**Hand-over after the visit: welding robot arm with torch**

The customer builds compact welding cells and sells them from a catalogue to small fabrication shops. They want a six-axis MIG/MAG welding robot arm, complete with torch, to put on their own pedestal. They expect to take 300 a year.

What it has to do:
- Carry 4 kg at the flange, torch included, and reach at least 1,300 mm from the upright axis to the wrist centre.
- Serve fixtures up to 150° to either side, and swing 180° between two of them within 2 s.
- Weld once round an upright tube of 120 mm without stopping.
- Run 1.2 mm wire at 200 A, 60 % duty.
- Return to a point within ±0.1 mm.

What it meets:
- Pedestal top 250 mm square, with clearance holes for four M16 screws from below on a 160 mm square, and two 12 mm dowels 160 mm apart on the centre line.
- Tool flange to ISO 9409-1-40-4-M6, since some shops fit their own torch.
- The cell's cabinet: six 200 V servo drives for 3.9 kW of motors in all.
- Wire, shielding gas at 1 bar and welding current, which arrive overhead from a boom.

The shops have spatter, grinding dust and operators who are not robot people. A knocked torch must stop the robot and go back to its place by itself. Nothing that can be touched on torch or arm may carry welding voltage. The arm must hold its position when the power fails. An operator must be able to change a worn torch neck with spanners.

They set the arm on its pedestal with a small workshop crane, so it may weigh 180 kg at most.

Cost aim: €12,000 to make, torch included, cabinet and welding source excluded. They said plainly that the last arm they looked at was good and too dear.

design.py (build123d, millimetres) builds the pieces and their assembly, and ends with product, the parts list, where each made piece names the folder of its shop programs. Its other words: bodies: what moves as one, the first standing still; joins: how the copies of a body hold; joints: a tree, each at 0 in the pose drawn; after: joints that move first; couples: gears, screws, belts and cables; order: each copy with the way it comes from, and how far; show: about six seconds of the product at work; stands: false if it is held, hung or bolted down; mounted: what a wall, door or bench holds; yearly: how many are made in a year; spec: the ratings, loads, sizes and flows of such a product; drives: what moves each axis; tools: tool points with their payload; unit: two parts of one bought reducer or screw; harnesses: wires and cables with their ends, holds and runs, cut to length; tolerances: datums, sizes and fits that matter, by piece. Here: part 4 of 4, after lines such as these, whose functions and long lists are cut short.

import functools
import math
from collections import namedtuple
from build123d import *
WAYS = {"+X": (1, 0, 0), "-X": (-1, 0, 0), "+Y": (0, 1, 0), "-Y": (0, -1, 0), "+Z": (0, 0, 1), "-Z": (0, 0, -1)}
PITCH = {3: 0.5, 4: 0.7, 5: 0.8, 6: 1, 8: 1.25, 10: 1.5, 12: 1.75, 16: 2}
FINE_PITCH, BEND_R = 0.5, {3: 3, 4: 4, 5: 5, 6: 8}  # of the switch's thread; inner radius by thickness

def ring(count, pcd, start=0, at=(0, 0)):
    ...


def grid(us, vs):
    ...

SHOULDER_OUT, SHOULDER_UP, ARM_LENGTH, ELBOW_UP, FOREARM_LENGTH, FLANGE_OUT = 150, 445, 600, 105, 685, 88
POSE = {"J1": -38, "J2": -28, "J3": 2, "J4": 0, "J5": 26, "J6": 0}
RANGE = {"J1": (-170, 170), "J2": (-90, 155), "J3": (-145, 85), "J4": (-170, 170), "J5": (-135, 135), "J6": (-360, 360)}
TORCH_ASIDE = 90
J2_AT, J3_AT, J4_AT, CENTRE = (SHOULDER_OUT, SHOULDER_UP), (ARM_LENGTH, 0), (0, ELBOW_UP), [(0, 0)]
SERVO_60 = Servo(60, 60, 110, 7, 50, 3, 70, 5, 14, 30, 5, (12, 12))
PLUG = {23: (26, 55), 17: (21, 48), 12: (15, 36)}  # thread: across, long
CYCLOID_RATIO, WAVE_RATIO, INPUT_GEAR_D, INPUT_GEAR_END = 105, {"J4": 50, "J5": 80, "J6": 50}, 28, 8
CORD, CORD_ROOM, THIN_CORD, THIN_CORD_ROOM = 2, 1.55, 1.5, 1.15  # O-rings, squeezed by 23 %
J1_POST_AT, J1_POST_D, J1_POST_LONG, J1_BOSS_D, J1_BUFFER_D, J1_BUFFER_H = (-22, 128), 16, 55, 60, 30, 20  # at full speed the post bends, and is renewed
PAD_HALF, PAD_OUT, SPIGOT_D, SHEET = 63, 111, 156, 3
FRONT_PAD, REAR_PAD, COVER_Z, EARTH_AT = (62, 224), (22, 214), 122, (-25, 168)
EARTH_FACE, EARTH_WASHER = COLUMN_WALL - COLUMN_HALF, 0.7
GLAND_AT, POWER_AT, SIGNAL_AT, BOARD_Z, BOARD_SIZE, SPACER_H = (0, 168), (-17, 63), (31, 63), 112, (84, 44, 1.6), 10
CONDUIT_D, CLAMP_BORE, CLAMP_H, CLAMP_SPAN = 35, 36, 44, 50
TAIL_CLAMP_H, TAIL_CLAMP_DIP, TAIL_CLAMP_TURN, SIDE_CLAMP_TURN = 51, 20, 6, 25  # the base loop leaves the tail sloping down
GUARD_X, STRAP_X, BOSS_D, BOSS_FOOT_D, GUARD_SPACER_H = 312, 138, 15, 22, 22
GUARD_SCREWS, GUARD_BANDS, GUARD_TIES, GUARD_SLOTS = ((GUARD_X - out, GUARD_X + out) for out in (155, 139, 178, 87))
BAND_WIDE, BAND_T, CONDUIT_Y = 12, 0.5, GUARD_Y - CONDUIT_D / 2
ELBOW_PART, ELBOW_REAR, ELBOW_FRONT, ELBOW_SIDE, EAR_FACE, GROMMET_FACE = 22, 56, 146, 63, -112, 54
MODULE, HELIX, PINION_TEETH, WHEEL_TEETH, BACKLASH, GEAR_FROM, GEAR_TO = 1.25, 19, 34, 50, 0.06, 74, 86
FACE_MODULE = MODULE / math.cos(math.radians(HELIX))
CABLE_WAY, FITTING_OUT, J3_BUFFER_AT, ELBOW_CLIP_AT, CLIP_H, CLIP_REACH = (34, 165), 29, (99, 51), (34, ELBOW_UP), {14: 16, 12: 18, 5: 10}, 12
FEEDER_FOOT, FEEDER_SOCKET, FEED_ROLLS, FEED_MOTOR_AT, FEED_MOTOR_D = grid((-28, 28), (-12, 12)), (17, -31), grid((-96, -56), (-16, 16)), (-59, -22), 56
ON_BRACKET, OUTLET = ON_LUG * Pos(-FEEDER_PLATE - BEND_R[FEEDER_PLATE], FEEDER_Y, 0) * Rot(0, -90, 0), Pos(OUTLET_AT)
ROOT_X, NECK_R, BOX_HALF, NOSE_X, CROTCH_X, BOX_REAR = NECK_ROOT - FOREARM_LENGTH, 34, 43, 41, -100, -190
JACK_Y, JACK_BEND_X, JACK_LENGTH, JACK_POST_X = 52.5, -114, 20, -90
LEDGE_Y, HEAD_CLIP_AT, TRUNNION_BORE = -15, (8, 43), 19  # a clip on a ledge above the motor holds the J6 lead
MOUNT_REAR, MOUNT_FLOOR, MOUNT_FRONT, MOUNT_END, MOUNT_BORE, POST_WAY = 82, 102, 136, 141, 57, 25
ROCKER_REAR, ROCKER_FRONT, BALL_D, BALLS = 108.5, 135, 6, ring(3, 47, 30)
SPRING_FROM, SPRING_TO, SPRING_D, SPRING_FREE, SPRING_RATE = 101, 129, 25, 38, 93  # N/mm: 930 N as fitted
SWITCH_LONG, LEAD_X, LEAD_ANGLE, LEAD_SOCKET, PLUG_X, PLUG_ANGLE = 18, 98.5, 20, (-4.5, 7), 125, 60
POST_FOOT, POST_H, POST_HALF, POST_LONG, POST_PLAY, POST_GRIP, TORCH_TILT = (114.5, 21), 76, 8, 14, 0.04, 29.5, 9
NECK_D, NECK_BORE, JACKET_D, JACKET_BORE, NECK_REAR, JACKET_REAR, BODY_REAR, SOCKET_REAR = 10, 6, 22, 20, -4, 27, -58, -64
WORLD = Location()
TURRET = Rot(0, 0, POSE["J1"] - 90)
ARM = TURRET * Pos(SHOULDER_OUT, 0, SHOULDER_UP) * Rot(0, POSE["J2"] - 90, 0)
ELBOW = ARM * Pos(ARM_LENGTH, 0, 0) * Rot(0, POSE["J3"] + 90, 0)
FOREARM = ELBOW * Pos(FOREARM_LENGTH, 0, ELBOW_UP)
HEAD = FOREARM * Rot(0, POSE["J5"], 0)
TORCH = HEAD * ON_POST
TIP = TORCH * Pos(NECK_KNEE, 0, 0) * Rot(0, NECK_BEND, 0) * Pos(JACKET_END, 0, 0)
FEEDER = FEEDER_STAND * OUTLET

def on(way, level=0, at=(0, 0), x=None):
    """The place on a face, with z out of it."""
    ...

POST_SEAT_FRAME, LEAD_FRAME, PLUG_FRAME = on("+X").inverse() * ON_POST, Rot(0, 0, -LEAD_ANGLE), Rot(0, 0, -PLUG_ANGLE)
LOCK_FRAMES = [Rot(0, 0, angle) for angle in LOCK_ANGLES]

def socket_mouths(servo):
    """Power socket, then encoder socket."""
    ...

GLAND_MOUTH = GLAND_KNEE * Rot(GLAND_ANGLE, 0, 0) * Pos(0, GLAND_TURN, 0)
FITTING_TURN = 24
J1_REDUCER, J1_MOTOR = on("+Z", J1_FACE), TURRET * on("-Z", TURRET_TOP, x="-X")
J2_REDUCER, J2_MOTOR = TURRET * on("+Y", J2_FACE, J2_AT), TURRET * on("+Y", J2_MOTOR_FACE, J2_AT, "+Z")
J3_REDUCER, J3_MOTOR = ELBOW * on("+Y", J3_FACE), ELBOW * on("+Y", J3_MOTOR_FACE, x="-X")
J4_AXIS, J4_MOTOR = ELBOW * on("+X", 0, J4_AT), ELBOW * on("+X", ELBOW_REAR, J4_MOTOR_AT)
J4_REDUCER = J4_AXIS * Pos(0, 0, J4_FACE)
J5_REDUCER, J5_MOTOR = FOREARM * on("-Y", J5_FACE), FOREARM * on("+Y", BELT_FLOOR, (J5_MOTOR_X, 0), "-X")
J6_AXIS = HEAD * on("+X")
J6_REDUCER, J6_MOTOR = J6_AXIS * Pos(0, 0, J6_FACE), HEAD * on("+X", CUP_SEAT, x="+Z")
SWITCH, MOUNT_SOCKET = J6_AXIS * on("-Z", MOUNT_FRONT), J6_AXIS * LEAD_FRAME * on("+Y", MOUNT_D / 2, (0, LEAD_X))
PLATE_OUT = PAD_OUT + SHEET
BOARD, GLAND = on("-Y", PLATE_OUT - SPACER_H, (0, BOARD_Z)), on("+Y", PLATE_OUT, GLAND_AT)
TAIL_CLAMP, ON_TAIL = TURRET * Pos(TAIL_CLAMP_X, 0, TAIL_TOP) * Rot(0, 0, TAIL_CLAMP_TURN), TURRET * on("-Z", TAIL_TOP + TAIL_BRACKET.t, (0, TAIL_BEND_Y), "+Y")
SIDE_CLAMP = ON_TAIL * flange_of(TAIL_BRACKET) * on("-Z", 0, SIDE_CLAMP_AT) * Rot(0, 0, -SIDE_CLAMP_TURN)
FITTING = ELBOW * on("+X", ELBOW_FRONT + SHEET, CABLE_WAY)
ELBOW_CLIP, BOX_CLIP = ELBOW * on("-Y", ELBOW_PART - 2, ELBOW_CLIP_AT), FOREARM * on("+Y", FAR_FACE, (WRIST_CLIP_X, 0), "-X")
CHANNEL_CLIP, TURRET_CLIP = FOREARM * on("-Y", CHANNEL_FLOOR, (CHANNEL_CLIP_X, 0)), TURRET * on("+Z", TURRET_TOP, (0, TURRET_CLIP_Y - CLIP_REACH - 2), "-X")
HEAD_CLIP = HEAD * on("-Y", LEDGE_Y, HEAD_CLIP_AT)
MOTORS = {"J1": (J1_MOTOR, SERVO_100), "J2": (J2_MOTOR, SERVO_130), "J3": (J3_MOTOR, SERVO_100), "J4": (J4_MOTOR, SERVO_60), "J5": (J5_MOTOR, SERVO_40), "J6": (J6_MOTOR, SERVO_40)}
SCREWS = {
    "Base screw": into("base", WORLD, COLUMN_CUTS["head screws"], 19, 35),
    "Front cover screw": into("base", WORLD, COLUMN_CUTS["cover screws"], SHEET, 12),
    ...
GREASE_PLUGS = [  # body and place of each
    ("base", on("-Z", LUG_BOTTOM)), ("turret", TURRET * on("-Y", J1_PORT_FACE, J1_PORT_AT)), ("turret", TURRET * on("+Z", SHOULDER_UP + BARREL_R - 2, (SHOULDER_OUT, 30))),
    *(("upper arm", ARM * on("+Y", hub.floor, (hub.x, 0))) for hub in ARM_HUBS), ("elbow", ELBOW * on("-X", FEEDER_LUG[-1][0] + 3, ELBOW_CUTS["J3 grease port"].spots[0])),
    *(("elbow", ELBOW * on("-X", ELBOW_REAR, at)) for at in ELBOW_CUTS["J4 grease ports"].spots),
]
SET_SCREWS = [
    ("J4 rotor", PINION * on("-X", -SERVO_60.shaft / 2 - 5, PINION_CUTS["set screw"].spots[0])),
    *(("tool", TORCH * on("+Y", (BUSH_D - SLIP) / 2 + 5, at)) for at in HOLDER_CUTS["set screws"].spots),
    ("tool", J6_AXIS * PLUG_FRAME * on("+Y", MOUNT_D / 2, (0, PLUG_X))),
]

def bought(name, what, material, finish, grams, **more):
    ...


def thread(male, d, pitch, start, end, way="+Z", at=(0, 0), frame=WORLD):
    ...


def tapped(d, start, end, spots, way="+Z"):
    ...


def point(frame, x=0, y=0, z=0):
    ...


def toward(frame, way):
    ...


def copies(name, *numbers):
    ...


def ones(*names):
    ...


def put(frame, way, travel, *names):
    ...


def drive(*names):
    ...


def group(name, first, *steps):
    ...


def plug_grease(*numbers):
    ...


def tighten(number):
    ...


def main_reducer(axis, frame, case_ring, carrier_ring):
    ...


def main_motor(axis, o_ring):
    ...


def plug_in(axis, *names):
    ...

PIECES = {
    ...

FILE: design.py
    **bought("Turret clip", "nylon cable clip 14 mm", "PA6", "black plastic", 1),
    **bought("Trunnion bush", f"nylon snap bushing for a {TRUNNION_BORE} mm hole, with rounded mouths", "PA6", "black plastic", 1.8),
    **bought("Grommet", "ribbed rubber grommet for a 22 mm hole", "rubber", "black rubber", 1),
    **bought("Cable strap", "cable tie 6 x 400", "PA6", "black plastic", 4, flexible=True),
    **bought("Conduit band", f"stainless steel ball-lock cable tie {BAND_WIDE} x 200", "stainless steel", "stainless steel", 7, flexible=True),
    **bought("Guard spacer", f"spacer sleeve 10 x 5.3 x {GUARD_SPACER_H}", "steel", "blackened steel", 10),
    **bought("Power socket", "round panel socket MIL-DTL-5015, shell size 36", "aluminium", "nickel", 50),
    **bought("Power insert", "crimp insert 36-10, 48 pins of size 16, 500 V 13 A", "PC V0", "grey plastic", 75),
    **bought("Signal socket", "M23 panel socket, 17 pins, with leads", "brass", "nickel", 45),
    **bought("Motor plug", "M23 power plug, 6 pins", "zinc", "nickel", 90, threads=[thread(True, 23, 1, 0, -8)]),
    **bought("Encoder plug", "M17 signal plug, 6 pins", "zinc", "nickel", 50, threads=[thread(True, 17, 1, 0, -8)]),
    **bought("J4 motor plug", "M12 power plug, M-coded, 5 pins and earth, 630 V 8 A", "zinc", "nickel", 22, threads=[thread(True, 12, 1, 0, -8)]),
    **bought("J4 encoder plug", "M12 signal plug, A-coded, 6 pins, 30 V 2 A", "zinc", "nickel", 22, threads=[thread(True, 12, 1, 0, -8)]),
    **bought("Feeder plug", "M17 power plug, 7 pins, 630 V 14 A", "zinc", "nickel", 50, threads=[thread(True, 17, 1, 0, -8)]),
    **bought("Earth lock washer", "serrated lock washer DIN 6798 A 6.4", "steel", "zinc steel", 0.4),
    **bought("Cell holder", "holder for three 3.6 V AA lithium cells in parallel, with a diode each, leads and a brass M5 insert", "PP", "black plastic", 20, threads=tapped(5, 0, 8.5, CENTRE, "+Y")),
    **bought("Wire feeder", "four-roll robot wire feeder 42 V 80 W with gas valve", "aluminium", "black paint", 3200,
             threads=[*tapped(6, 0, 16, FEEDER_FOOT), thread(False, 33, 2, 10, -3, "+X", frame=OUTLET), thread(False, 17, 1, 0, -11, "+X", FEEDER_SOCKET, OUTLET)]),
    **bought("Hose plug", "Euro central torch plug", "brass", "black plastic", 180, threads=[thread(True, 33, 2, 0, -10)]),
    **bought("Hose nipple", "swivel crimp nipple M12 for torch hose", "brass", "brass", 28, threads=[thread(True, 12, 1.75, SOCKET_REAR, SOCKET_REAR + 11)]),
    **bought("Contact band", f"louvre contact band for a {NECK_D} mm pin, silver-plated, 250 A", "phosphor bronze", "silver", 0.8, flexible=True),
    **bought("Wire liner", "steel coil liner 4 x 1.8", "spring steel", "steel", 20, flexible=True),
    **bought("Collision switch", "ball plunger limit switch M5 x 0.5, closed when pressed, 24 V, with leads", "stainless steel", "steel", 3,
             threads=[thread(True, 5, FINE_PITCH, 2.2, MOUNT_FRONT - SPRING_TO)]),
    **bought("Mount lock screw", "cone-point set screw ISO 4027 M5x8 with thread lock", "steel", "zinc steel", 0.7, threads=[thread(True, 5, PITCH[5], 0, -6.1)]),
    **bought("Mount socket", "M5 panel socket, 3 pins, with leads", "brass", "nickel", 2, threads=[thread(True, 5, FINE_PITCH, 0, LEAD_SOCKET[0])]),
    **{name: {"bought": f"ORING {bore}x{CORD}"} for name, bore in (("Case O-ring", 130), ("Carrier O-ring", 100), ("J3 case O-ring", 110), ("J3 carrier O-ring", 82), ("Motor O-ring", 92),
                                                                 ("J2 motor O-ring", 107), ("Arm O-ring", 36), ("Sleeve O-ring", 28))},
    "J4 motor O-ring": {"bought": f"ORING {SERVO_60.pilot}x{THIN_CORD}"}, "Neck O-ring": {"bought": f"ORING {NECK_D}x{THIN_CORD}"},
    "Switch screw": {"bought": "ISO4026 M6x10", "finish": "brass"}, "Switch nut": {"bought": "ISO4035 M6", "finish": "brass"},
    **{name: {"bought": what} for name, what in (
        ("Support bearing outer ring", "BEARING 6805"), ("Support bearing inner ring", "BEARING 6805"), ("Sleeve bearing outer ring", "BEARING 6804"), ("Sleeve bearing inner ring", "BEARING 6804"),
        ("Feeder washer", "ISO7089 M6"), ("Sleeve set screw", "ISO4026 M4x10"), ("Backup cell", "CELL AA"), ("Board spacer", f"STANDOFF M3x{SPACER_H}"),
        ("Dowel", "ISO2338 5x10"), ("Lid dowel", "ISO2338 3x8"), ("Flange dowel", "ISO2338 6x18"), ("Jack post", "ISO2338 5x20"), ("Seat ball", f"BALL {BALL_D}"),
        ("Jack screw", f"ISO4017 M4x{JACK_LENGTH}"), ("Jack nut", "ISO4032 M4"), ("Side clamp nut", "ISO4032 M5"), ("Gland nut", "ISO4032 M5"), ("Neck pin", "ISO2338 2x8"),
        ("J1 stop post", f"ISO2338 {J1_POST_D}x{J1_POST_LONG}"), ("Mount screw", "ISO7380 M6x12 with thread lock"),
        ("Grease plug", "ISO4026 M8x8 with thread sealant"), ("Set screw", "ISO4026 M4x5 with thread lock"), ("Pulley set screw", "ISO4026 M3x8 with thread lock"))},
    **{name: {"bought": f"ISO4762 M{row.d}x{row.length}" + " with thread lock" * (name != "Earth screw"),  # black screws are of class 12.9, plated ones of 8.8
              "finish": "blackened steel" if any(word in name for word in ("carrier", "buffer", "Root ring", "Flange", "Mount lid", "Post")) else "zinc steel"} for name, row in SCREWS.items()},
}

BODIES = {
    "base": ones("Column"),
    "turret": ones("Turret", "J1 reducer carrier", "Carrier O-ring-1", "J1 motor stator", "Motor O-ring-1", "J2 reducer case", "Case O-ring-2", "J2 motor stator", "J2 motor O-ring",
                   "Tail bracket", "Turret clip", "Conduit clamp", "Side clamp", *(copy for name in ("Stop pin", "J2 buffer", "Motor plug", "Encoder plug", "Side clamp nut") for copy in copies(name, 1, 2))),
    "upper arm": ones("Upper arm", "J2 reducer carrier", "Carrier O-ring-2", "J3 reducer carrier", "J3 carrier O-ring", "Arm O-ring-1", "Arm O-ring-2", "Guard plate", "Cable strap",
                      "Stop buffer-2", *copies("Guard spacer", 1, 2, 3, 4), *copies("Conduit band", 1, 2)),
    "elbow": ones("Elbow housing", "J3 reducer case", "J3 case O-ring", "J3 motor stator", "Motor O-ring-2", "Motor plug-3", "Encoder plug-3", "J4 motor plug-1", "J4 encoder plug-1", "Stop buffer", "Front plate",
                  "Conduit guard", "Conduit elbow", "Grommet", "J4 motor O-ring", "Feeder bracket", "Wire feeder", "Hose plug", "Feeder plug", "J4 reducer housing", "J4 motor stator", "J4 shaft seal", "Sleeve seal", "Cable clip-1",
                  "Sleeve bearing outer ring", "Feeder insulator", *copies("Feeder bush", 1, 2, 3, 4), *copies("Feeder washer", 1, 2, 3, 4)),
    "forearm": ones("Forearm", "J4 reducer output", "Cable sleeve", "Sleeve O-ring", "Root ring", *copies("Dowel", 1, 2, 3, 4), "Wrist support", "Side cover", "Support cover", "Cable clip-2", "Channel clip",
                    "J5 reducer housing", "J5 belt", "Motor plate", "Jack post", "Jack screw", "Jack nut", "J5 motor stator", "Support bearing outer ring", "Wave washer", "Sleeve bearing inner ring"),
    "head": ones("Wrist head", "J5 reducer output", "Head lid", "Lid dowel-1", "Lid dowel-2", "Support bearing inner ring", "J6 cup", "J6 motor stator", "J6 reducer housing", "Channel clip-2", "Trunnion bush"),
    "tool": ones("Tool flange", "J6 reducer output", "Flange dowel", "Mount adapter", *copies("Mount lock screw", 1, 2, 3), "Mount housing", *copies("Mount screw", 1, 2, 3, 4), "Mount spring", "Mount rocker", *copies("Seat ball", 1, 2, 3),
                 "Collision switch", "Mount socket", "Mount lid", "Switch screw", "Switch nut", "Post seal", "Torch holder", "Torch bush", "Torch body", "Torch key", "Neck pin", "Hose nipple", "Hose sleeve",
                 "Socket insulator", "Contact socket", "Contact band", "Neck O-ring", "Sleeve set screw", "Neck bush",
                 "Union nut", "Neck ferrule", "Torch neck", "Neck sleeve", "Neck jacket", "Wire liner", "Nozzle seat", "Tip holder", "Contact tip", "Nozzle insulator", "Gas nozzle"),
    **{f"{axis} rotor": ones(f"{axis} motor rotor", f"{axis} input gear") for axis in ("J1", "J2", "J3")},
    "J4 rotor": ones("J4 motor rotor", "J4 pinion"), "J4 input": ones("J4 wave generator", "J4 wheel"),
    "J5 rotor": ones("J5 motor rotor", "Belt pulley-1", "Pulley rim", "Pulley set screw-1"), "J5 input": ones("J5 wave generator", "Belt pulley-2", "Pulley set screw-2"),
    "J6 rotor": ones("J6 motor rotor", "J6 wave generator"),
}
for name, row in SCREWS.items():
    BODIES[row.body] += copies(name)
for name, rows in (("Grease plug", GREASE_PLUGS), ("Set screw", SET_SCREWS)):
    for number, (body, _) in enumerate(rows, 1):
        BODIES[body] += copies(name, number)

AXES = [("J1", "base", "turret", J1_REDUCER, "+Z"), ("J2", "turret", "upper arm", J2_REDUCER, "+Z"), ("J3", "upper arm", "elbow", J3_REDUCER, "+Z"),
        ("J4", "elbow", "forearm", J4_REDUCER, "+Z"), ("J5", "forearm", "head", FOREARM, "+Y"), ("J6", "head", "tool", J6_REDUCER, "+Z")]
SHAFTS = [("J1 rotor", "turret", J1_MOTOR, "-Z"), ("J2 rotor", "turret", J2_MOTOR, "+Z"), ("J3 rotor", "elbow", J3_MOTOR, "+Z"), ("J4 input", "elbow", J4_REDUCER, "+Z"),
          ("J4 rotor", "elbow", J4_MOTOR, "+Z"), ("J5 input", "forearm", J5_REDUCER, "-Z"), ("J5 rotor", "forearm", J5_MOTOR, "+Z"), ("J6 rotor", "head", J6_MOTOR, "+Z")]
RATINGS = {"J1": (265, 790, 140), "J2": (412, 1029, 160), "J3": (245, 612, 170), "J4": (33, 98, 450), "J5": (15, 29, 375), "J6": (11, 23, 550)}  # N m rated and peak, degrees a second

ORDER = [
    {"put": ones("Column")},
    group("base head", ["Base head"], *plug_grease(1), put(WORLD, "+Z", 50, "J1 stop post"), put(WORLD, "+Z", 30, "J1 buffer")), put(WORLD, "+Z", 80, "@base head"), *drive("Base screw"),
    *main_reducer("J1", J1_REDUCER, "Case O-ring-1", "Carrier O-ring-1"),
    put(WORLD, "+Z", 60, "Turret"), *drive("J1 carrier screw"), *main_motor("J1", "Motor O-ring-1"),
    *main_reducer("J2", J2_REDUCER, "Case O-ring-2", "Carrier O-ring-2"), *main_motor("J2", "J2 motor O-ring"),
    put(TURRET, "+Y", 80, *copies("Stop pin", 1, 2)), *drive("J2 front buffer screw", "J2 rear buffer screw"), put(TURRET, "+Y", 60, *copies("J2 buffer", 1, 2)),
    group("upper arm", ["Upper arm"], put(ARM, "-Y", 40, *copies("Arm O-ring", 1, 2), "Stop buffer-2"), *drive("Arm buffer screw")), put(ARM, "+Y", 80, "@upper arm"), *drive("J2 carrier screw"),
    group("elbow", ["Elbow housing"], *plug_grease(6, 7, 8), put(ELBOW, "-X", 150, "Sleeve seal", "Grommet", "J4 motor O-ring"), put(ELBOW, "-Y", 150, "Cable clip-1"), *drive("Elbow clip screw"),
          *main_reducer("J3", J3_REDUCER, "J3 case O-ring", "J3 carrier O-ring"), *main_motor("J3", "Motor O-ring-2"),
          group("J4 reducer", ["J4 reducer housing", "J4 reducer output", "J4 wave generator"], put(ELBOW, "-X", 30, "J4 wheel"), *drive("J4 wheel screw")),
          put(ELBOW, "+X", 120, "Sleeve bearing outer ring", "Sleeve bearing inner ring"),
          put(ELBOW, "+X", 120, "@J4 reducer"), *drive("J4 housing screw"), put(ELBOW, "+X", 30, "J4 shaft seal"), put(ELBOW, "+X", 30, "Sleeve O-ring"), put(ELBOW, "+X", 120, "Cable sleeve"),
          group("J4 motor", ["J4 motor stator", "J4 motor rotor"], put(ELBOW, "+X", 40, "J4 pinion"), tighten(1)),
          {"put": ["@J4 motor"], "path": [toward(ELBOW, (GEAR_FROM - GEAR_TO - 1, 0, 0)), toward(ELBOW, (-170, 0, 0))], "at": point(J4_MOTOR),
           "lead": math.pi * FACE_MODULE * PINION_TEETH / math.tan(math.radians(HELIX))}, *drive("J4 motor screw"),
          put(ELBOW, "+X", 30, "Front plate"), *drive("Front plate screw"), put(ELBOW, "+X", 70, "Conduit guard"), *drive("Conduit guard screw"),
          put(ELBOW, "+X", 40, "Conduit elbow"), *drive("Conduit elbow screw"), put(ELBOW, "+Y", 60, "Stop buffer"), *drive("J3 buffer screw")),
    put(ARM, "-Y", 80, "@elbow"), *drive("J3 carrier screw"),
    group("forearm", ["Forearm"], put(FOREARM, "-X", 20, "Dowel-1", "Dowel-2"), put(FOREARM, "-X", 30, "Root ring"), *drive("Neck screw"),
          put(FOREARM, "-Y", 20, "Dowel-3", "Dowel-4"), put(FOREARM, "+Y", 40, "Jack post"),
          group("J5 reducer", ["J5 reducer housing", "J5 reducer output", "J5 wave generator"], put(FOREARM, "+Y", 30, "Belt pulley-2"), put(FOREARM, "+X", 12, "Pulley set screw-2")),
          put(FOREARM, "+Y", 60, "@J5 reducer"), *drive("J5 housing screw"),
          group("J5 motor", ["J5 motor stator", "J5 motor rotor"], put(FOREARM, "+Y", 30, "Motor plate"), *drive("J5 motor screw"),
                put(FOREARM, "+Y", 30, "Belt pulley-1"), put(FOREARM, "+X", 12, "Pulley set screw-1"), put(FOREARM, "+Y", 10, "Pulley rim"),
                group("jack", ["Jack screw"], put(FOREARM, "-X", 30, "Jack nut")), put(FOREARM, "+X", 30, "@jack")),
          put(FOREARM, "+Y", 140, "@J5 motor"), *drive("Motor plate screw"),
          {"put": ones("J5 belt"), "in_place": "threaded"},  # hooked behind the rim, then slid onto the open pulley
          put(HEAD, "-Y", 120, "Wrist head"), *drive("J5 output screw"),
          group("J6 drive", ["J6 motor stator", "J6 motor rotor"], put(HEAD, "+X", 40, "J6 cup"), *drive("J6 motor screw"),
                put(HEAD, "+X", 50, "J6 reducer housing", "J6 reducer output", "J6 wave generator"), *drive("J6 cup screw")),
          put(HEAD, "+X", 140, "@J6 drive"), *drive("J6 housing screw"), put(HEAD, "-Y", 70, "Channel clip-2"), *drive("Head clip screw"),
          put(HEAD, "-Y", 40, "Lid dowel-1", "Lid dowel-2"), group("head lid", ["Head lid"], put(HEAD, "+Y", 30, "Trunnion bush")), put(HEAD, "-Y", 50, "@head lid"), *drive("Head lid screw"),
          put(HEAD, "-Y", 40, "Support bearing inner ring", "Support bearing outer ring"),
          group("support", ["Wrist support"], put(FOREARM, "+Y", 40, "Cable clip-2", "Wave washer"), put(FOREARM, "-Y", 40, "Channel clip"), *drive("Box clip screw", "Channel clip screw")),
          put(FOREARM, "-Y", 50, "@support"), *drive("Support screw"), put(HEAD, "+X", 30, "Tool flange"), *drive("Flange screw")),
    put(ELBOW, "+X", 90, "@forearm"),
    *({"put": [copy], "path": [toward(J4_AXIS, (0, 0, 90)), toward(J4_AXIS, (*at, 0))]} for copy, at in zip(copies("Root ring screw"), SCREWS["Root ring screw"].spots)),
    *plug_grease(2, 3, 4, 5),
    put(WORLD, "+Z", 60, "Conduit clamp-1"), *drive("Tail clamp screw"), put(WORLD, "+Z", 160, "Turret clip"), *drive("Turret clip screw"),
    group("side clamp", ["Tail bracket"], put(SIDE_CLAMP, "+Z", 30, "Side clamp"), *drive("Side clamp screw"), put(SIDE_CLAMP, "-Z", 30, *copies("Side clamp nut", 1, 2))),
    put(WORLD, "+Z", 100, "@side clamp"), *drive("Tail bracket screw"), put(ARM, "+Y", 40, *copies("Guard spacer", 1, 2, 3, 4)), put(ARM, "+Y", 40, "Guard plate"), *drive("Guard plate screw"),
    *(plug_in(f"J{k}", f"Motor plug-{k}", f"Encoder plug-{k}") for k in (1, 2, 3)), plug_in("J4", "J4 motor plug-1", "J4 encoder plug-1"),
    group("connector plate", ["Connector plate"], put(WORLD, "+Y", 20, *copies("Board spacer", 1, 2, 3, 4)), put(WORLD, "+Y", 30, "Power insert"), put(WORLD, "+Y", 30, "Power socket"),
          put(WORLD, "+Y", 30, "Signal socket", "Conduit gland"), *drive("Power socket screw", "Socket screw", "Gland screw"), put(WORLD, "-Y", 30, *copies("Gland nut", 1, 2)),
          put(WORLD, "-Y", 30, "Encoder board"), *drive("Board screw")),
    put(WORLD, "+Y", 20, "Earth lock washer"), *drive("Earth screw"), put(WORLD, "+Y", 60, "@connector plate"), *drive("Connector plate screw"),
    group("front cover", ["Front cover"], put(WORLD, "+Y", 30, "Cell holder"), *drive("Cell holder screw"), put(WORLD, "+Y", 30, *copies("Backup cell", 1, 2, 3))),
    put(WORLD, "-Y", 80, "@front cover"), *drive("Front cover screw"),
    put(FOREARM, "+Y", 30, "Side cover"), *drive("Left cover screw"), put(FOREARM, "-Y", 30, "Support cover"), *drive("Right cover screw"),  # on liquid gasket
    group("feeder", ["Feeder bracket"], put(FEEDER, "+Z", 30, "Feeder insulator"), put(FEEDER, "+Z", 30, "Wire feeder"),
          put(FEEDER, "-Z", 60, *copies("Feeder bush", 1, 2, 3, 4)), put(FEEDER, "-Z", 60, *copies("Feeder washer", 1, 2, 3, 4)), *drive("Feeder screw")),
    put(ELBOW, "-X", 80, "@feeder"), *drive("Feeder bracket screw"), put(FEEDER, "+X", 20, "Hose plug"),
    put(FEEDER, "+X", 20, "Feeder plug"), {"put": ones("Cable strap", *copies("Conduit band", 1, 2)), "in_place": "tied"},
    group("adapter", ["Mount adapter"], put(HEAD, "-X", 30, "Flange dowel")), put(HEAD, "+X", 30, "@adapter"), put(HEAD, "+X", 100, *copies("Mount screw", 1, 2, 3, 4)),
    group("mount", ["Mount housing"], tighten(4), put(MOUNT_SOCKET, "+Z", 20, "Mount socket"),
          group("rocker", ["Mount rocker"], put(HEAD, "+X", 20, *copies("Seat ball", 1, 2, 3)), put(HEAD, "-X", 40, "Collision switch"),
                group("holder", ["Torch holder"], put(TORCH, "-Z", 30, "Post seal")), put(TORCH, "+Z", 30, "@holder"), *drive("Post screw")),
          put(HEAD, "+X", 50, "Mount spring"), put(HEAD, "+X", 60, "@rocker"), put(HEAD, "+X", 20, "Mount lid"), *drive("Mount lid screw"), put(HEAD, "+X", 20, "Switch screw"), put(HEAD, "+X", 20, "Switch nut")),
    put(HEAD, "+X", 40, "@mount"), *(put(J6_AXIS * frame, "+X", 15, f"Mount lock screw-{k}") for k, frame in enumerate(LOCK_FRAMES, 1)),
    group("body", ["Torch body"], put(TORCH, "+X", 20, "Neck pin"), put(TORCH, "-X", 90, "Torch bush"), put(TORCH, "-Z", 20, "Torch key"), put(TORCH, "+X", 120, "Socket insulator"),
          group("contact socket", ["Contact socket"], put(TORCH, "+X", 40, "Contact band"), put(TORCH, "+X", 20, "Neck O-ring")), put(TORCH, "+X", 120, "@contact socket")),
    put(TORCH, "+X", 100, "@body"), tighten(2), tighten(3),
    # The hose comes with its nipple crimped on, and with the sleeve pushed back along it
    put(TORCH, "-X", 30, "Hose nipple"), put(TORCH, "-X", 50, "Hose sleeve"), put(TORCH, "-Y", 20, "Sleeve set screw"),
    # The jacket is brazed, pickled and plated while it is empty. The bent conductor is then threaded in from behind, cold, and its tip holder screwed on
    group("neck", ["Neck jacket"], put(TORCH, "-X", 50, "Union nut"), put(TORCH, "-X", 70, "Neck ferrule"), put(TIP, "+X", 30, "Nozzle seat"),
          group("conductor", ["Torch neck"], {"put": ones("Neck sleeve"), "along": "Torch neck-1"}),
          {"put": ["@conductor"], "path": [toward(TORCH, (-16, 0, 4.25)), toward(TORCH, (-150, 0, 0))]}, put(TIP, "+X", 60, "Tip holder"), put(TORCH, "-X", 70, "Neck bush")),
    put(TORCH, "+X", 60, "@neck"), {"put": ones("Wire liner"), "in_place": "threaded"},
    put(TIP, "+X", 20, "Contact tip"), put(TIP, "+X", 90, "Nozzle insulator"), put(TIP, "+X", 90, "Gas nozzle"),
]

# ---- Wiring
# The controller has a cabinet of its own. Its rails come in at the two sockets on the column:
#   200 V three-phase from one servo amplifier an axis, by that axis's motor cable: J1 and J3 6.6 A, J2 8.2 A, J4 1.5 A, J5 and J6 1.1 A (peaks three times that)
#   24 V from one brake relay an axis, by two cores of the motor cable: 0.8 A for J1 to J3, 0.4 A for J4 to J6. The stop button drops amplifiers and brake relays, and the springs brake
#   5 V 0.6 A by the signal socket to the encoder board, fused there, and on by each encoder cable; each data pair goes back to its amplifier
#   3.6 V from the backup cells, by the encoder board, keeps the count of turns
#   42 V 2 A for the feeder's motor, and 24 V for its gas valve and the collision switch, by the feeder cable; the switch's signal stops the robot
# Welding current, gas and wire reach the coupling at the feeder's back by the welding source's own hose package, which hangs from a boom over the cell.
POWER_PINS, POWER_COLOURS = ("U", "V", "W", "PE", "BRAKE+", "BRAKE-"), ("red", "white", "black", "green-yellow", "brown", "blue")
ROUND_POWER_WAYS = {23: ("1", "2", "6", "3", "4", "5"), 12: ("1", "2", "3", "6", "4", "5")}  # the earth contact, which mates first and is one with the shell, is way 3 of an M23 power insert and the sixth of an M-coded M12
WRIST_POWER_WAYS = ("1", "5", "2", "6", "4", "8")  # latched 600 V plugs; two empty ways part the phases from the brake
ENCODER_PINS, ENCODER_COLOURS = ("+5V", "GND", "DATA+", "DATA-", "VBAT", "SCREEN"), ("red", "black", "blue", "violet", "orange", "grey")  # twisted pairs, and the screen's drain wire
SIGNAL_PINS = ("+5V_IN", "GND", "+5V_IN", "GND", *(f"{axis}_DATA{pole}" for axis in MOTORS for pole in "+-"))
MOTOR_AMPS = {"J1": (6.6, 0.8), "J2": (8.2, 0.8), "J3": (6.6, 0.8), "J4": (1.5, 0.4), "J5": (1.1, 0.4), "J6": (1.1, 0.4)}  # winding, brake
LIGHT_CABLE = "6x0.5 PTFE robot cable"  # the size 16 contacts of the power insert crimp 0.5 to 1.5 mm2
MOTOR_CABLES = {"J1": "6x1 PTFE robot cable", "J2": "6x1.25 PTFE robot cable", "J3": "6x1 PTFE robot cable", "J4": LIGHT_CABLE, "J5": LIGHT_CABLE, "J6": LIGHT_CABLE}
FEEDER_CORES = (("FEED+", "red", 2), ("FEED-", "black", 2), ("GAS_VALVE", "white", 0.2), ("+24V", "brown", 0.02), ("0V", "blue", 0.2), ("COLLISION", "grey", 0.02))
WRIST_PLUGS, J6_PAIRS = ("Micro-Fit 2x4", "JST GH 6"), {"power": (-66, -60, 8), "encoder": (-66, -60, -4)}  # the J6 lead parts from the arm's harness in the support's channel


def encoder_nets(axis):
    return [f"{axis}_{pin}" if "DATA" in pin else pin for pin in ENCODER_PINS]


def power_cores(axis):
    (winding, brake), first = MOTOR_AMPS[axis], 6 * list(MOTORS).index(axis)
    servo = MOTORS[axis][1]
    ways = ROUND_POWER_WAYS[servo.plugs[0]] if servo.plugs else WRIST_POWER_WAYS
    return [[f"{axis}_{pin}" if pin != "PE" else pin, str(first + k), ways[k - 1], colour, amps]
            for k, (pin, colour, amps) in enumerate(zip(POWER_PINS, POWER_COLOURS, (winding, winding, winding, 0, brake, brake)), 1)]


def encoder_cores(axis):
    return [[net, str(k), str(k), colour, 0.1] for k, (net, colour) in enumerate(zip(encoder_nets(axis), ENCODER_COLOURS), 1)]


def end(copy, by, frame, at, out, **more):
    return {"on": copy, "by": by, "at": point(frame, *at), "out": toward(frame, out), **more}


def motor_ends(axis, *drawn, **more):
    frame, servo = MOTORS[axis]
    stator, names = f"{axis} motor stator-1", (f"{axis} power", f"{axis} encoder")
    if not drawn:
        return {name: end(stator, by, frame, at, "+X", row=toward(frame, "+Y"), **more) for name, by, at in zip(names, WRIST_PLUGS, socket_mouths(servo))}
    return {name: end(stator, f"M{size} 6", frame, (x, y, z + PLUG[size][1]), "+Z", drawn=plug, fitted_in_place=True, keyed="coded inserts")
            for name, plug, size, (x, y, z) in zip(names, drawn, servo.plugs, socket_mouths(servo))}


def pair_ends(way, other):
    return {f"{what} pair": {"by": by, "mates": f"{other}.{what} pair", "body": "forearm", "at": point(FOREARM, *at), "out": toward(FOREARM, way), "row": toward(FOREARM, "+Z")}
            for by, (what, at) in zip(WRIST_PLUGS, J6_PAIRS.items())}


def hold(frame, at, along, **how):
    return {**how, "at": point(frame, *at), "along": toward(frame, along)}


def lead(frame, *spots):
    return [point(frame, *at) for at in spots]


ARM_HARNESS = {
    "name": "Arm", "after": "@connector plate",
    "ends": {
        "power": end("Power socket-1", "heavy-duty 48", on("+Y", PLATE_OUT, POWER_AT), (0, 0, -12), "-Z", drawn="Power insert-1", fitted_in_place=True, amps=13),
        **{f"board {axis}": {"board": "Encoder board-1", "ref": axis, "keyed": "axis number on a sleeve"} for axis in MOTORS},
        **{name: row for k in (1, 2, 3) for name, row in motor_ends(f"J{k}", f"Motor plug-{k}", f"Encoder plug-{k}").items()},
        **motor_ends("J4", "J4 motor plug-1", "J4 encoder plug-1"), **motor_ends("J5"), **pair_ends("-X", "J6 lead"),
        "earth": end("Earth screw-1", "ring M6", on("+Y", EARTH_FACE, EARTH_AT), (0, 0, EARTH_WASHER), "-X", row=WAYS["+Y"], after="Earth screw-1"),
        "feeder": end("Wire feeder-1", "M17 7", FEEDER, (PLUG[17][1], *FEEDER_SOCKET), "+X", drawn="Feeder plug-1", fitted_in_place=True, keyed="the only insert with seven pins"),
    },

    "holds": {
        "column": hold(WORLD, (0, 60, GLAND_AT[1]), "+Y"),
        "gland": hold(GLAND * GLAND_MOUTH, (0, 0, 10), "+Z", by="Conduit gland-1"),
        "tail": hold(TAIL_CLAMP * Pos(0, 0, TAIL_CLAMP_H / 2) * Rot(0, -TAIL_CLAMP_DIP, 0), (0, 0, 0), "+X", by="Conduit clamp-1"),
        "turret": hold(TURRET_CLIP, (0, 0, CLIP_H[14]), "-X", by="Turret clip-1"),
        "side": hold(SIDE_CLAMP, (0, 0, CLAMP_H / 2), "+X", by="Side clamp-1"),
        **{name: hold(ARM, (x, CONDUIT_Y, 0), "+X", tie="Guard plate-1") for name, x in zip(("lower tie", "upper tie"), GUARD_TIES)},
        **{f"band {k}": hold(ARM, (x, CONDUIT_Y, 0), "+X", by=f"Conduit band-{k}", after=f"Conduit band-{k}") for k, x in enumerate(GUARD_BANDS, 1)},
        "elbow": hold(FITTING, (FITTING_TURN + 9, 0, FITTING_OUT), "-X", by="Conduit elbow-1"),
        "rear": hold(ELBOW, (70, *CABLE_WAY), "-X"),
        "sleeve": hold(ELBOW_CLIP, (0, 0, CLIP_H[12]), "+X", by="Cable clip-1"),
        "box": hold(BOX_CLIP, (0, 0, CLIP_H[12]), "-X", by="Cable clip-2"),
        "groove": hold(FOREARM, (-112, -62, 0), "+X"),
    },
    "runs": [
        {"via": ["power", 255, *lead(WORLD, (-14, 40, 62), (-8, -14, 112), (0, 30, 166)), "column"], "cover": "ties"},
        *([f"board {axis}", 170, *lead(WORLD, (x, 60, z - 8), (x, 14, 128), (x / 3, 34, 163)), "column"] for axis, (z, x) in zip(MOTORS, grid((126, 113), (-20, 6, 20)))),
        ["power", 270, *lead(WORLD, (-35, 30, 75), (-68, -40, 140)), "earth"],
        ["column", 84, *lead(WORLD, (0, 126, 167)), "gland"],
        # The base loop is as short as it can be and still wind round the column to both ends of J1
        {"via": ["gland", 885, *lead(WORLD, (-5, 265, 130), (-35, 385, 125), (-15, 480, 200), (65, 460, 290), (140, 365, 320), (150, 240, 340)), "tail"], "cover": "conduit 27"},
        ["tail", 155, "J1 power"], ["tail", 160, "J1 encoder"],
        ["tail", 200, *lead(TURRET, (-120, -14, 394), (-60, -62, 410)), "turret"],
        ["turret", 265, *lead(TURRET, (56, -54, 440), (72, -12, 505), (125, 2, 545), (162, -30, 524)), "J2 power"],
        ["turret", 235, *lead(TURRET, (56, -62, 440), (68, -30, 505), (105, -14, 535), (134, -40, 522)), "J2 encoder"],
        {"via": ["tail", 192, *lead(TURRET, (-134, 20, 392), (-134, 58, 402), (-142, 86, 380)), "side"], "cover": "ties"},
        {"via": ["side", 506, *lead(TURRET, (-50, 145, 310), (6, 165, 296), (76, 175, 296), (129, 170, 336), (142, 160, 401)), "lower tie",
                 GUARD_BANDS[0] - GUARD_TIES[0], "band 1", GUARD_BANDS[1] - GUARD_BANDS[0], "band 2", GUARD_TIES[1] - GUARD_BANDS[1], "upper tie",
                 466, *lead(ELBOW, (-35, 160, -4), (-24, 175, 70), (27, 185, 122), (95, 180, 149), (155, 155, 158)), "elbow"], "cover": "conduit 26"},
        ["elbow", 133, *lead(ELBOW, (171, 41, 165), (ELBOW_FRONT, *CABLE_WAY)), "rear"],
        ["rear", 76, "J4 power"], ["rear", 80, "J4 encoder"],
        ["rear", 290, *lead(ELBOW, (-10, 36, 160), (-58, 20, 115), (-64, -12, 55)), "J3 power"],
        ["rear", 315, *lead(ELBOW, (-10, 38, 168), (-68, 22, 118), (-68, -14, 45)), "J3 encoder"],
        ["rear", 230, *lead(ELBOW, (15, 32, 180), (-40, 14, 196), (-82, -18, 180), (-102, -32, 148)), "feeder"],
        ["rear", 165, *lead(ELBOW, (15, 34, 156), (-10, 26, 130), (6, 8, 107)), "sleeve"],
        ["sleeve", 445, *lead(FOREARM, (ROOT_X, 0, 0), (-320, -4, 0), (-250, -30, 0)), "box"],
        ["box", 62, *lead(FOREARM, (-200, -28, 8)), "J5 power"], ["box", 62, *lead(FOREARM, (-198, -40, -8)), "J5 encoder"],
        ["box", 120, *lead(FOREARM, (-185, -57, 0), (-150, -62, 0)), "groove", 40, "power pair"], ["groove", 43, "encoder pair"],
    ],
    "wires": [["PE", "power.43", "earth.1", "1.5 mm2 green-yellow"]],
    "cables": [
        *({"kind": kind, "from": "power", "to": "power pair" if axis == "J6" else f"{axis} power", "cores": power_cores(axis)} for axis, kind in MOTOR_CABLES.items()),
        *({"kind": "6x0.14 screened robot cable", "d": 4.2, "from": f"board {axis}", "to": "encoder pair" if axis == "J6" else f"{axis} encoder", "cores": encoder_cores(axis)} for axis in MOTORS),
        {"kind": LIGHT_CABLE, "from": "power", "to": "feeder", "cores": [[net, str(36 + k), str(k), colour, amps] for k, (net, colour, amps) in enumerate(FEEDER_CORES, 1)]},
    ],
}
SCREENED = [core for core in encoder_cores("J6") if "DATA" in core[0] or core[0] == "SCREEN"]
J6_HARNESS = {  # fine single wires cross J5 in a braid, clipped on both sides; the data pair keeps its screen
    "name": "J6 lead", "after": "@support",
    "ends": {**pair_ends("+X", "Arm"), **motor_ends("J6", after="@J6 drive")},
    "holds": {"channel": hold(CHANNEL_CLIP, (0, 0, CLIP_H[5]), "+X", by="Channel clip-1"), "head": hold(HEAD_CLIP, (0, 0, CLIP_H[5]), "-X", by="Channel clip-2", after="Head clip screw-1")},
    "runs": [["power pair", 27, "channel"], ["encoder pair", 29, "channel"],
             {"via": ["channel", 134, *lead(FOREARM, (-16, -58, 0), (-3, -46, -2)), *lead(HEAD, (1, -30, 1), (14, -25, 12), (25, -25, 30), (19, -25, 41)), "head"], "cover": "braid"},
             ["head", 52, *lead(HEAD, (-14, -14, 45)), "J6 power"], ["head", 72, *lead(HEAD, (-30, -14, 44)), "J6 encoder"]],
    "wires": [[core[0], f"{what} pair.{core[2]}", f"J6 {what}.{core[2]}", f"AWG26 {core[3]} PTFE flex 600 V", core[4]]
              for what, cores in (("power", power_cores), ("encoder", encoder_cores)) for core in cores("J6") if core not in SCREENED],
    "cables": [{"kind": "3x0.05 screened PTFE robot cable", "d": 1.8, "from": "encoder pair", "to": "J6 encoder", "cores": SCREENED}],
}
SIGNAL_HARNESS = {
    "name": "Signal socket", "after": "Encoder board-1",
    "ends": {"socket": end("Signal socket-1", "solder", on("+Y", PLATE_OUT, SIGNAL_AT), (0, 0, -10), "-Z",
                           pins={str(k): point(on("+Y", PLATE_OUT, SIGNAL_AT), *at, -10) for k, at in enumerate(ring(11, 14) + ring(5, 7), 1)}),
             "board": {"board": "Encoder board-1", "ref": "J7"}},
    "runs": [{"via": ["socket", 60, "board"], "cover": "twisted"}],
    "wires": [[net, f"socket.{k}", f"board.{k}", f"AWG26 {('black', 'red', 'violet', 'blue')[k % 2 + 2 * (k > 4)]}", 0.3] for k, net in enumerate(SIGNAL_PINS, 1)],
}
CELL_HARNESS = {
    "name": "Backup cells", "after": "@connector plate",
    "ends": {"cells": end("Cell holder-1", "lead", WORLD, (0, 21 - PAD_OUT, COVER_Z - 27), "+Y", row=WAYS["+X"], pitch=2), "board": {"board": "Encoder board-1", "ref": "J8"}},
    "runs": [{"via": ["cells", 270, *lead(WORLD, (-40, -30, 60), (-50, 40, 70)), "board"], "cover": "twisted"}],
    "wires": [["CELL+", "cells.1", "board.1", "AWG26 red", 0.01], ["GND", "cells.2", "board.2", "AWG26 black", 0.01]],
}


def mount_leads(name, other, unit, way, length, *spots):
    """Switch and socket come with leads. These meet at the open back of the finished mount, in a plug pair that lies in the adapter's bore."""
    pair = {"by": "PicoBlade 2", "mates": f"{other}.pair", "body": "tool", "at": point(J6_AXIS, 0, 0, FLANGE_OUT), "out": toward(J6_AXIS, way), "row": toward(J6_AXIS, "+Y"), "fitted_in_place": True}
    return {"name": name, "after": "Switch nut-1", "ends": {"unit": unit, "pair": pair}, "runs": [["unit", length, *lead(J6_AXIS, *spots), "pair"]],
            "wires": [[net, f"unit.{k}", f"pair.{k}", f"AWG28 {colour} PTFE flex", amps] for k, (net, colour, amps) in enumerate(FEEDER_CORES[3::2], 1)]}


SWITCH_HARNESS = mount_leads("Switch leads", "Socket leads", end("Collision switch-1", "lead", SWITCH, (0, 0, SWITCH_LONG), "+Z", row=toward(SWITCH, "+X"), pitch=1),
                             "-X", 58, (0, -2, 98), (3, -6, 92), (-3, -9, 89), (-9, -4, 88))
SOCKET_HARNESS = mount_leads("Socket leads", "Switch leads", end("Mount socket-1", "lead", MOUNT_SOCKET, (0, 0, LEAD_SOCKET[0]), "-Z", row=toward(MOUNT_SOCKET, "+X"), pitch=1),
                             "+X", 64, (2, 5, LEAD_X), (-2, 2, 95), (-4, 7, 91), (3, 9, 89), (9, 4, 88))
TORCH_HARNESS = {
    "name": "Torch hose", "after": "Hose nipple-1",
    "ends": {"feeder": end("Hose plug-1", "mould", FEEDER, (34, 0, 0), "+X"), "torch": end("Hose nipple-1", "mould", TORCH, (-76, 0, 0), "-X"),
             "mount": end("Mount socket-1", "M5 3", MOUNT_SOCKET, (0, 0, LEAD_SOCKET[1]), "+Z", fitted_in_place=True)},
    "holds": {"sleeve": hold(TORCH, (-104, 0, 0), "+X", by="Hose sleeve-1", after="Hose sleeve-1")},
    # With its two bends the hose spans 1000 mm at J5 +90 and 1025 at most; the rest takes it round the wrist when J4 and J6 turn
    "runs": [{"via": ["feeder", 1270, *lead(ELBOW, (-90, -50, 260), (-30, -105, 370), (55, -165, 460), (185, -185, 510),
                                            (320, -170, 495), (440, -130, 425), (535, -75, 345), (640, -20, 265)), "sleeve"], "cover": "conduit 22"},
             ["sleeve", 28, "torch"],
             ["sleeve", 112, *lead(TORCH, (-72, 12, 0), (-65, 20, 0), (-54, 32, -1), (-36, 32, -10), (-26, 27, -24)), "mount"]],
    "wires": [["WELD+", f"feeder.{k}", f"torch.{k}", "25 mm2 black flex", 60] for k in (1, 2, 3)],
    "cables": [{"kind": "black hose", "d": 4, "from": "feeder", "to": "torch"},  # shielding gas
               {"kind": "black hose", "d": 4, "from": "feeder", "to": "torch"},  # the steel liner, which runs on in one piece from the neck to the feeder
               {"kind": "2x0.08 robot cable", "d": 2.3, "from": "feeder", "to": "mount", "amps": 0.02}],
}
HARNESSES = [J6_HARNESS, SIGNAL_HARNESS, ARM_HARNESS, CELL_HARNESS, SWITCH_HARNESS, SOCKET_HARNESS, TORCH_HARNESS]

# A fillet weld once round an upright 140 mm tube, with the torch at 45 degrees: J1 to J6, from the pose as drawn
SEAM = [(53, 45, 32, 0, -1, -180), (61, 49, 26, -20, 8, -111), (62, 58, 12, -18, 23, -68), (59, 67, -1, -10, 36, -33), (53, 71, -7, 0, 41, 0),
        (47, 67, -1, 10, 36, 33), (44, 58, 12, 18, 23, 68), (45, 49, 26, 20, 8, 111), (53, 45, 32, 0, -1, 180)]
ABOVE_START, ABOVE_END = ((53, 33, 41, 0, 2, turn) for turn in (-180, 180))


def move(angles, seconds, **more):
    return {"move": dict(zip(POSE, angles)), "seconds": seconds, **more}


product = {
    "name": "Six-axis MIG/MAG welding robot arm with torch",
    "yearly": 300,
    "pieces": PIECES,
    "bodies": BODIES,
    "joins": [
        *([f"Board spacer-{k}", "Connector plate-1", "press"] for k in (1, 2, 3, 4)),  # self-clinching: the sheet flows into their groove
        *([f"Backup cell-{k}", "Cell holder-1", "snap"] for k in (1, 2, 3)),
        *([f"Dowel-{k}", "Forearm-1", "press"] for k in (1, 2, 3, 4)), ["Jack post-1", "Forearm-1", "press"],
        *([f"Lid dowel-{k}", "Wrist head-1", "press"] for k in (1, 2)), ["Flange dowel-1", "Mount adapter-1", "press"], ["Neck pin-1", "Torch body-1", "press"],
        *([f"Seat ball-{k}", "Mount rocker-1", "glue"] for k in (1, 2, 3)), ["Pulley rim-1", "Belt pulley-1", "glue"],  # retaining compound
        ["J4 shaft seal-1", "Elbow housing-1", "press"], ["Sleeve seal-1", "Elbow housing-1", "press"], ["Grommet-1", "Elbow housing-1", "press"],  # by their rubber
        ["Support bearing inner ring-1", "Head lid-1", "press"], ["J1 stop post-1", "Base head-1", "press"], ["J1 buffer-1", "J1 stop post-1", "press"],
        ["Sleeve bearing outer ring-1", "Elbow housing-1", "press"], *([f"J2 buffer-{k}", f"Stop pin-{k}", "press"] for k in (1, 2)), ["Trunnion bush-1", "Head lid-1", "snap"],
        ["Torch bush-1", "Torch body-1", "glue"], ["Torch key-1", "Torch body-1", "glue"], ["Socket insulator-1", "Torch body-1", "glue"],  # epoxy
        ["Contact socket-1", "Socket insulator-1", "glue"], ["Neck bush-1", "Neck jacket-1", "glue"], ["Neck bush-1", "Torch neck-1", "glue"],
        ["J6 wave generator-1", "J6 motor rotor-1", "clamp"],
        ["Cable strap-1", "Upper arm-1", "tie"], *([f"Conduit band-{k}", "Guard plate-1", "tie"] for k in (1, 2)),
        ["Neck ferrule-1", "Neck jacket-1", "solder"], ["Nozzle seat-1", "Neck jacket-1", "solder"],  # silver brazed to the empty jacket with a flame in a jig, and plated only then
    ],
    "joints": [  # the controller keeps the ranges; just past both ends, J1 to J3 meet their buffers
        *({"name": name, "type": "hinge", "on": parent, "moves": child, "at": point(frame), "axis": toward(frame, way), "range": [end - POSE[name] for end in RANGE[name]],
           **({"after": {"J6": TORCH_ASIDE}} if name == "J5" else {})}
          for name, parent, child, frame, way in AXES),
        *({"name": name, "type": "hinge", "on": parent, "moves": name, "at": point(frame), "axis": toward(frame, way)} for name, parent, frame, way in SHAFTS),
    ],
    "couples": [
        {"follows": "J1 rotor", "drive": "J1", "ratio": CYCLOID_RATIO - 1, "between": ones("J1 input gear", "J1 reducer carrier"), "unit": True},
        {"follows": "J2 rotor", "drive": "J2", "ratio": CYCLOID_RATIO, "between": ones("J2 input gear", "J2 reducer carrier"), "unit": True},
        {"follows": "J3 rotor", "drive": "J3", "ratio": -CYCLOID_RATIO, "between": ones("J3 input gear", "J3 reducer carrier"), "unit": True},
        *({"follows": shaft, "drive": axis, "ratio": -WAVE_RATIO[axis], "between": ones(f"{axis} wave generator", f"{axis} reducer output"), "unit": True}
          for axis, shaft in (("J4", "J4 input"), ("J5", "J5 input"), ("J6", "J6 rotor"))),
        {"follows": "J4 rotor", "drive": "J4 input", "ratio": -WHEEL_TEETH / PINION_TEETH, "between": ones("J4 pinion", "J4 wheel")},
        {"follows": "J5 rotor", "drive": "J5 input", "between": copies("Belt pulley", 1, 2), "belt": "J5 belt-1"},
    ],
    "drives": [{"joint": axis, "by": ones(f"{axis} motor stator", f"{axis} motor rotor"), "rated": rated, "peak": peak, "speed": speed, "brake": True}
               for axis, (rated, peak, speed) in RATINGS.items()],
    "tools": [{"on": "Tool flange-1", "at": point(HEAD, FLANGE_OUT), "payload_kg": 4}],
    "tolerances": {  # the flanks of the post, in their slot, keep the torch pointing straight
        name: {"general": "ISO 2768-mK", "datums": [point(frame, 3, 5, -POST_H)], "features": [{"at": point(frame, 3, side * half, 2 - POST_H), "place": 0.012} for side in (1, -1)]}
        for name, frame, half in (("Mount rocker", POST_SEAT_FRAME, POST_HALF), ("Torch holder", WORLD, POST_HALF - POST_PLAY / 2))},
    "harnesses": HARNESSES,
    "order": ORDER,
    "show": [move(ABOVE_START, 1.1), move(SEAM[0], 0.4), *(move(angles, 0.45, steady=True) for angles in SEAM[1:]), move(ABOVE_END, 0.4), move((0,) * 6, 1.1)],
    "stands": False,
    "mounted": ones("Column"),
    "spec": {"grams": 160000, "volts": 200, "watts": 3900, "mates": [["Tool flange-1", "PCD 40"]],
             "flows": [{"of": "argon", "bar": 1, "in": point(TORCH, -70, 3), "out": point(TIP, 86, 5), "bore": 1}]},
}
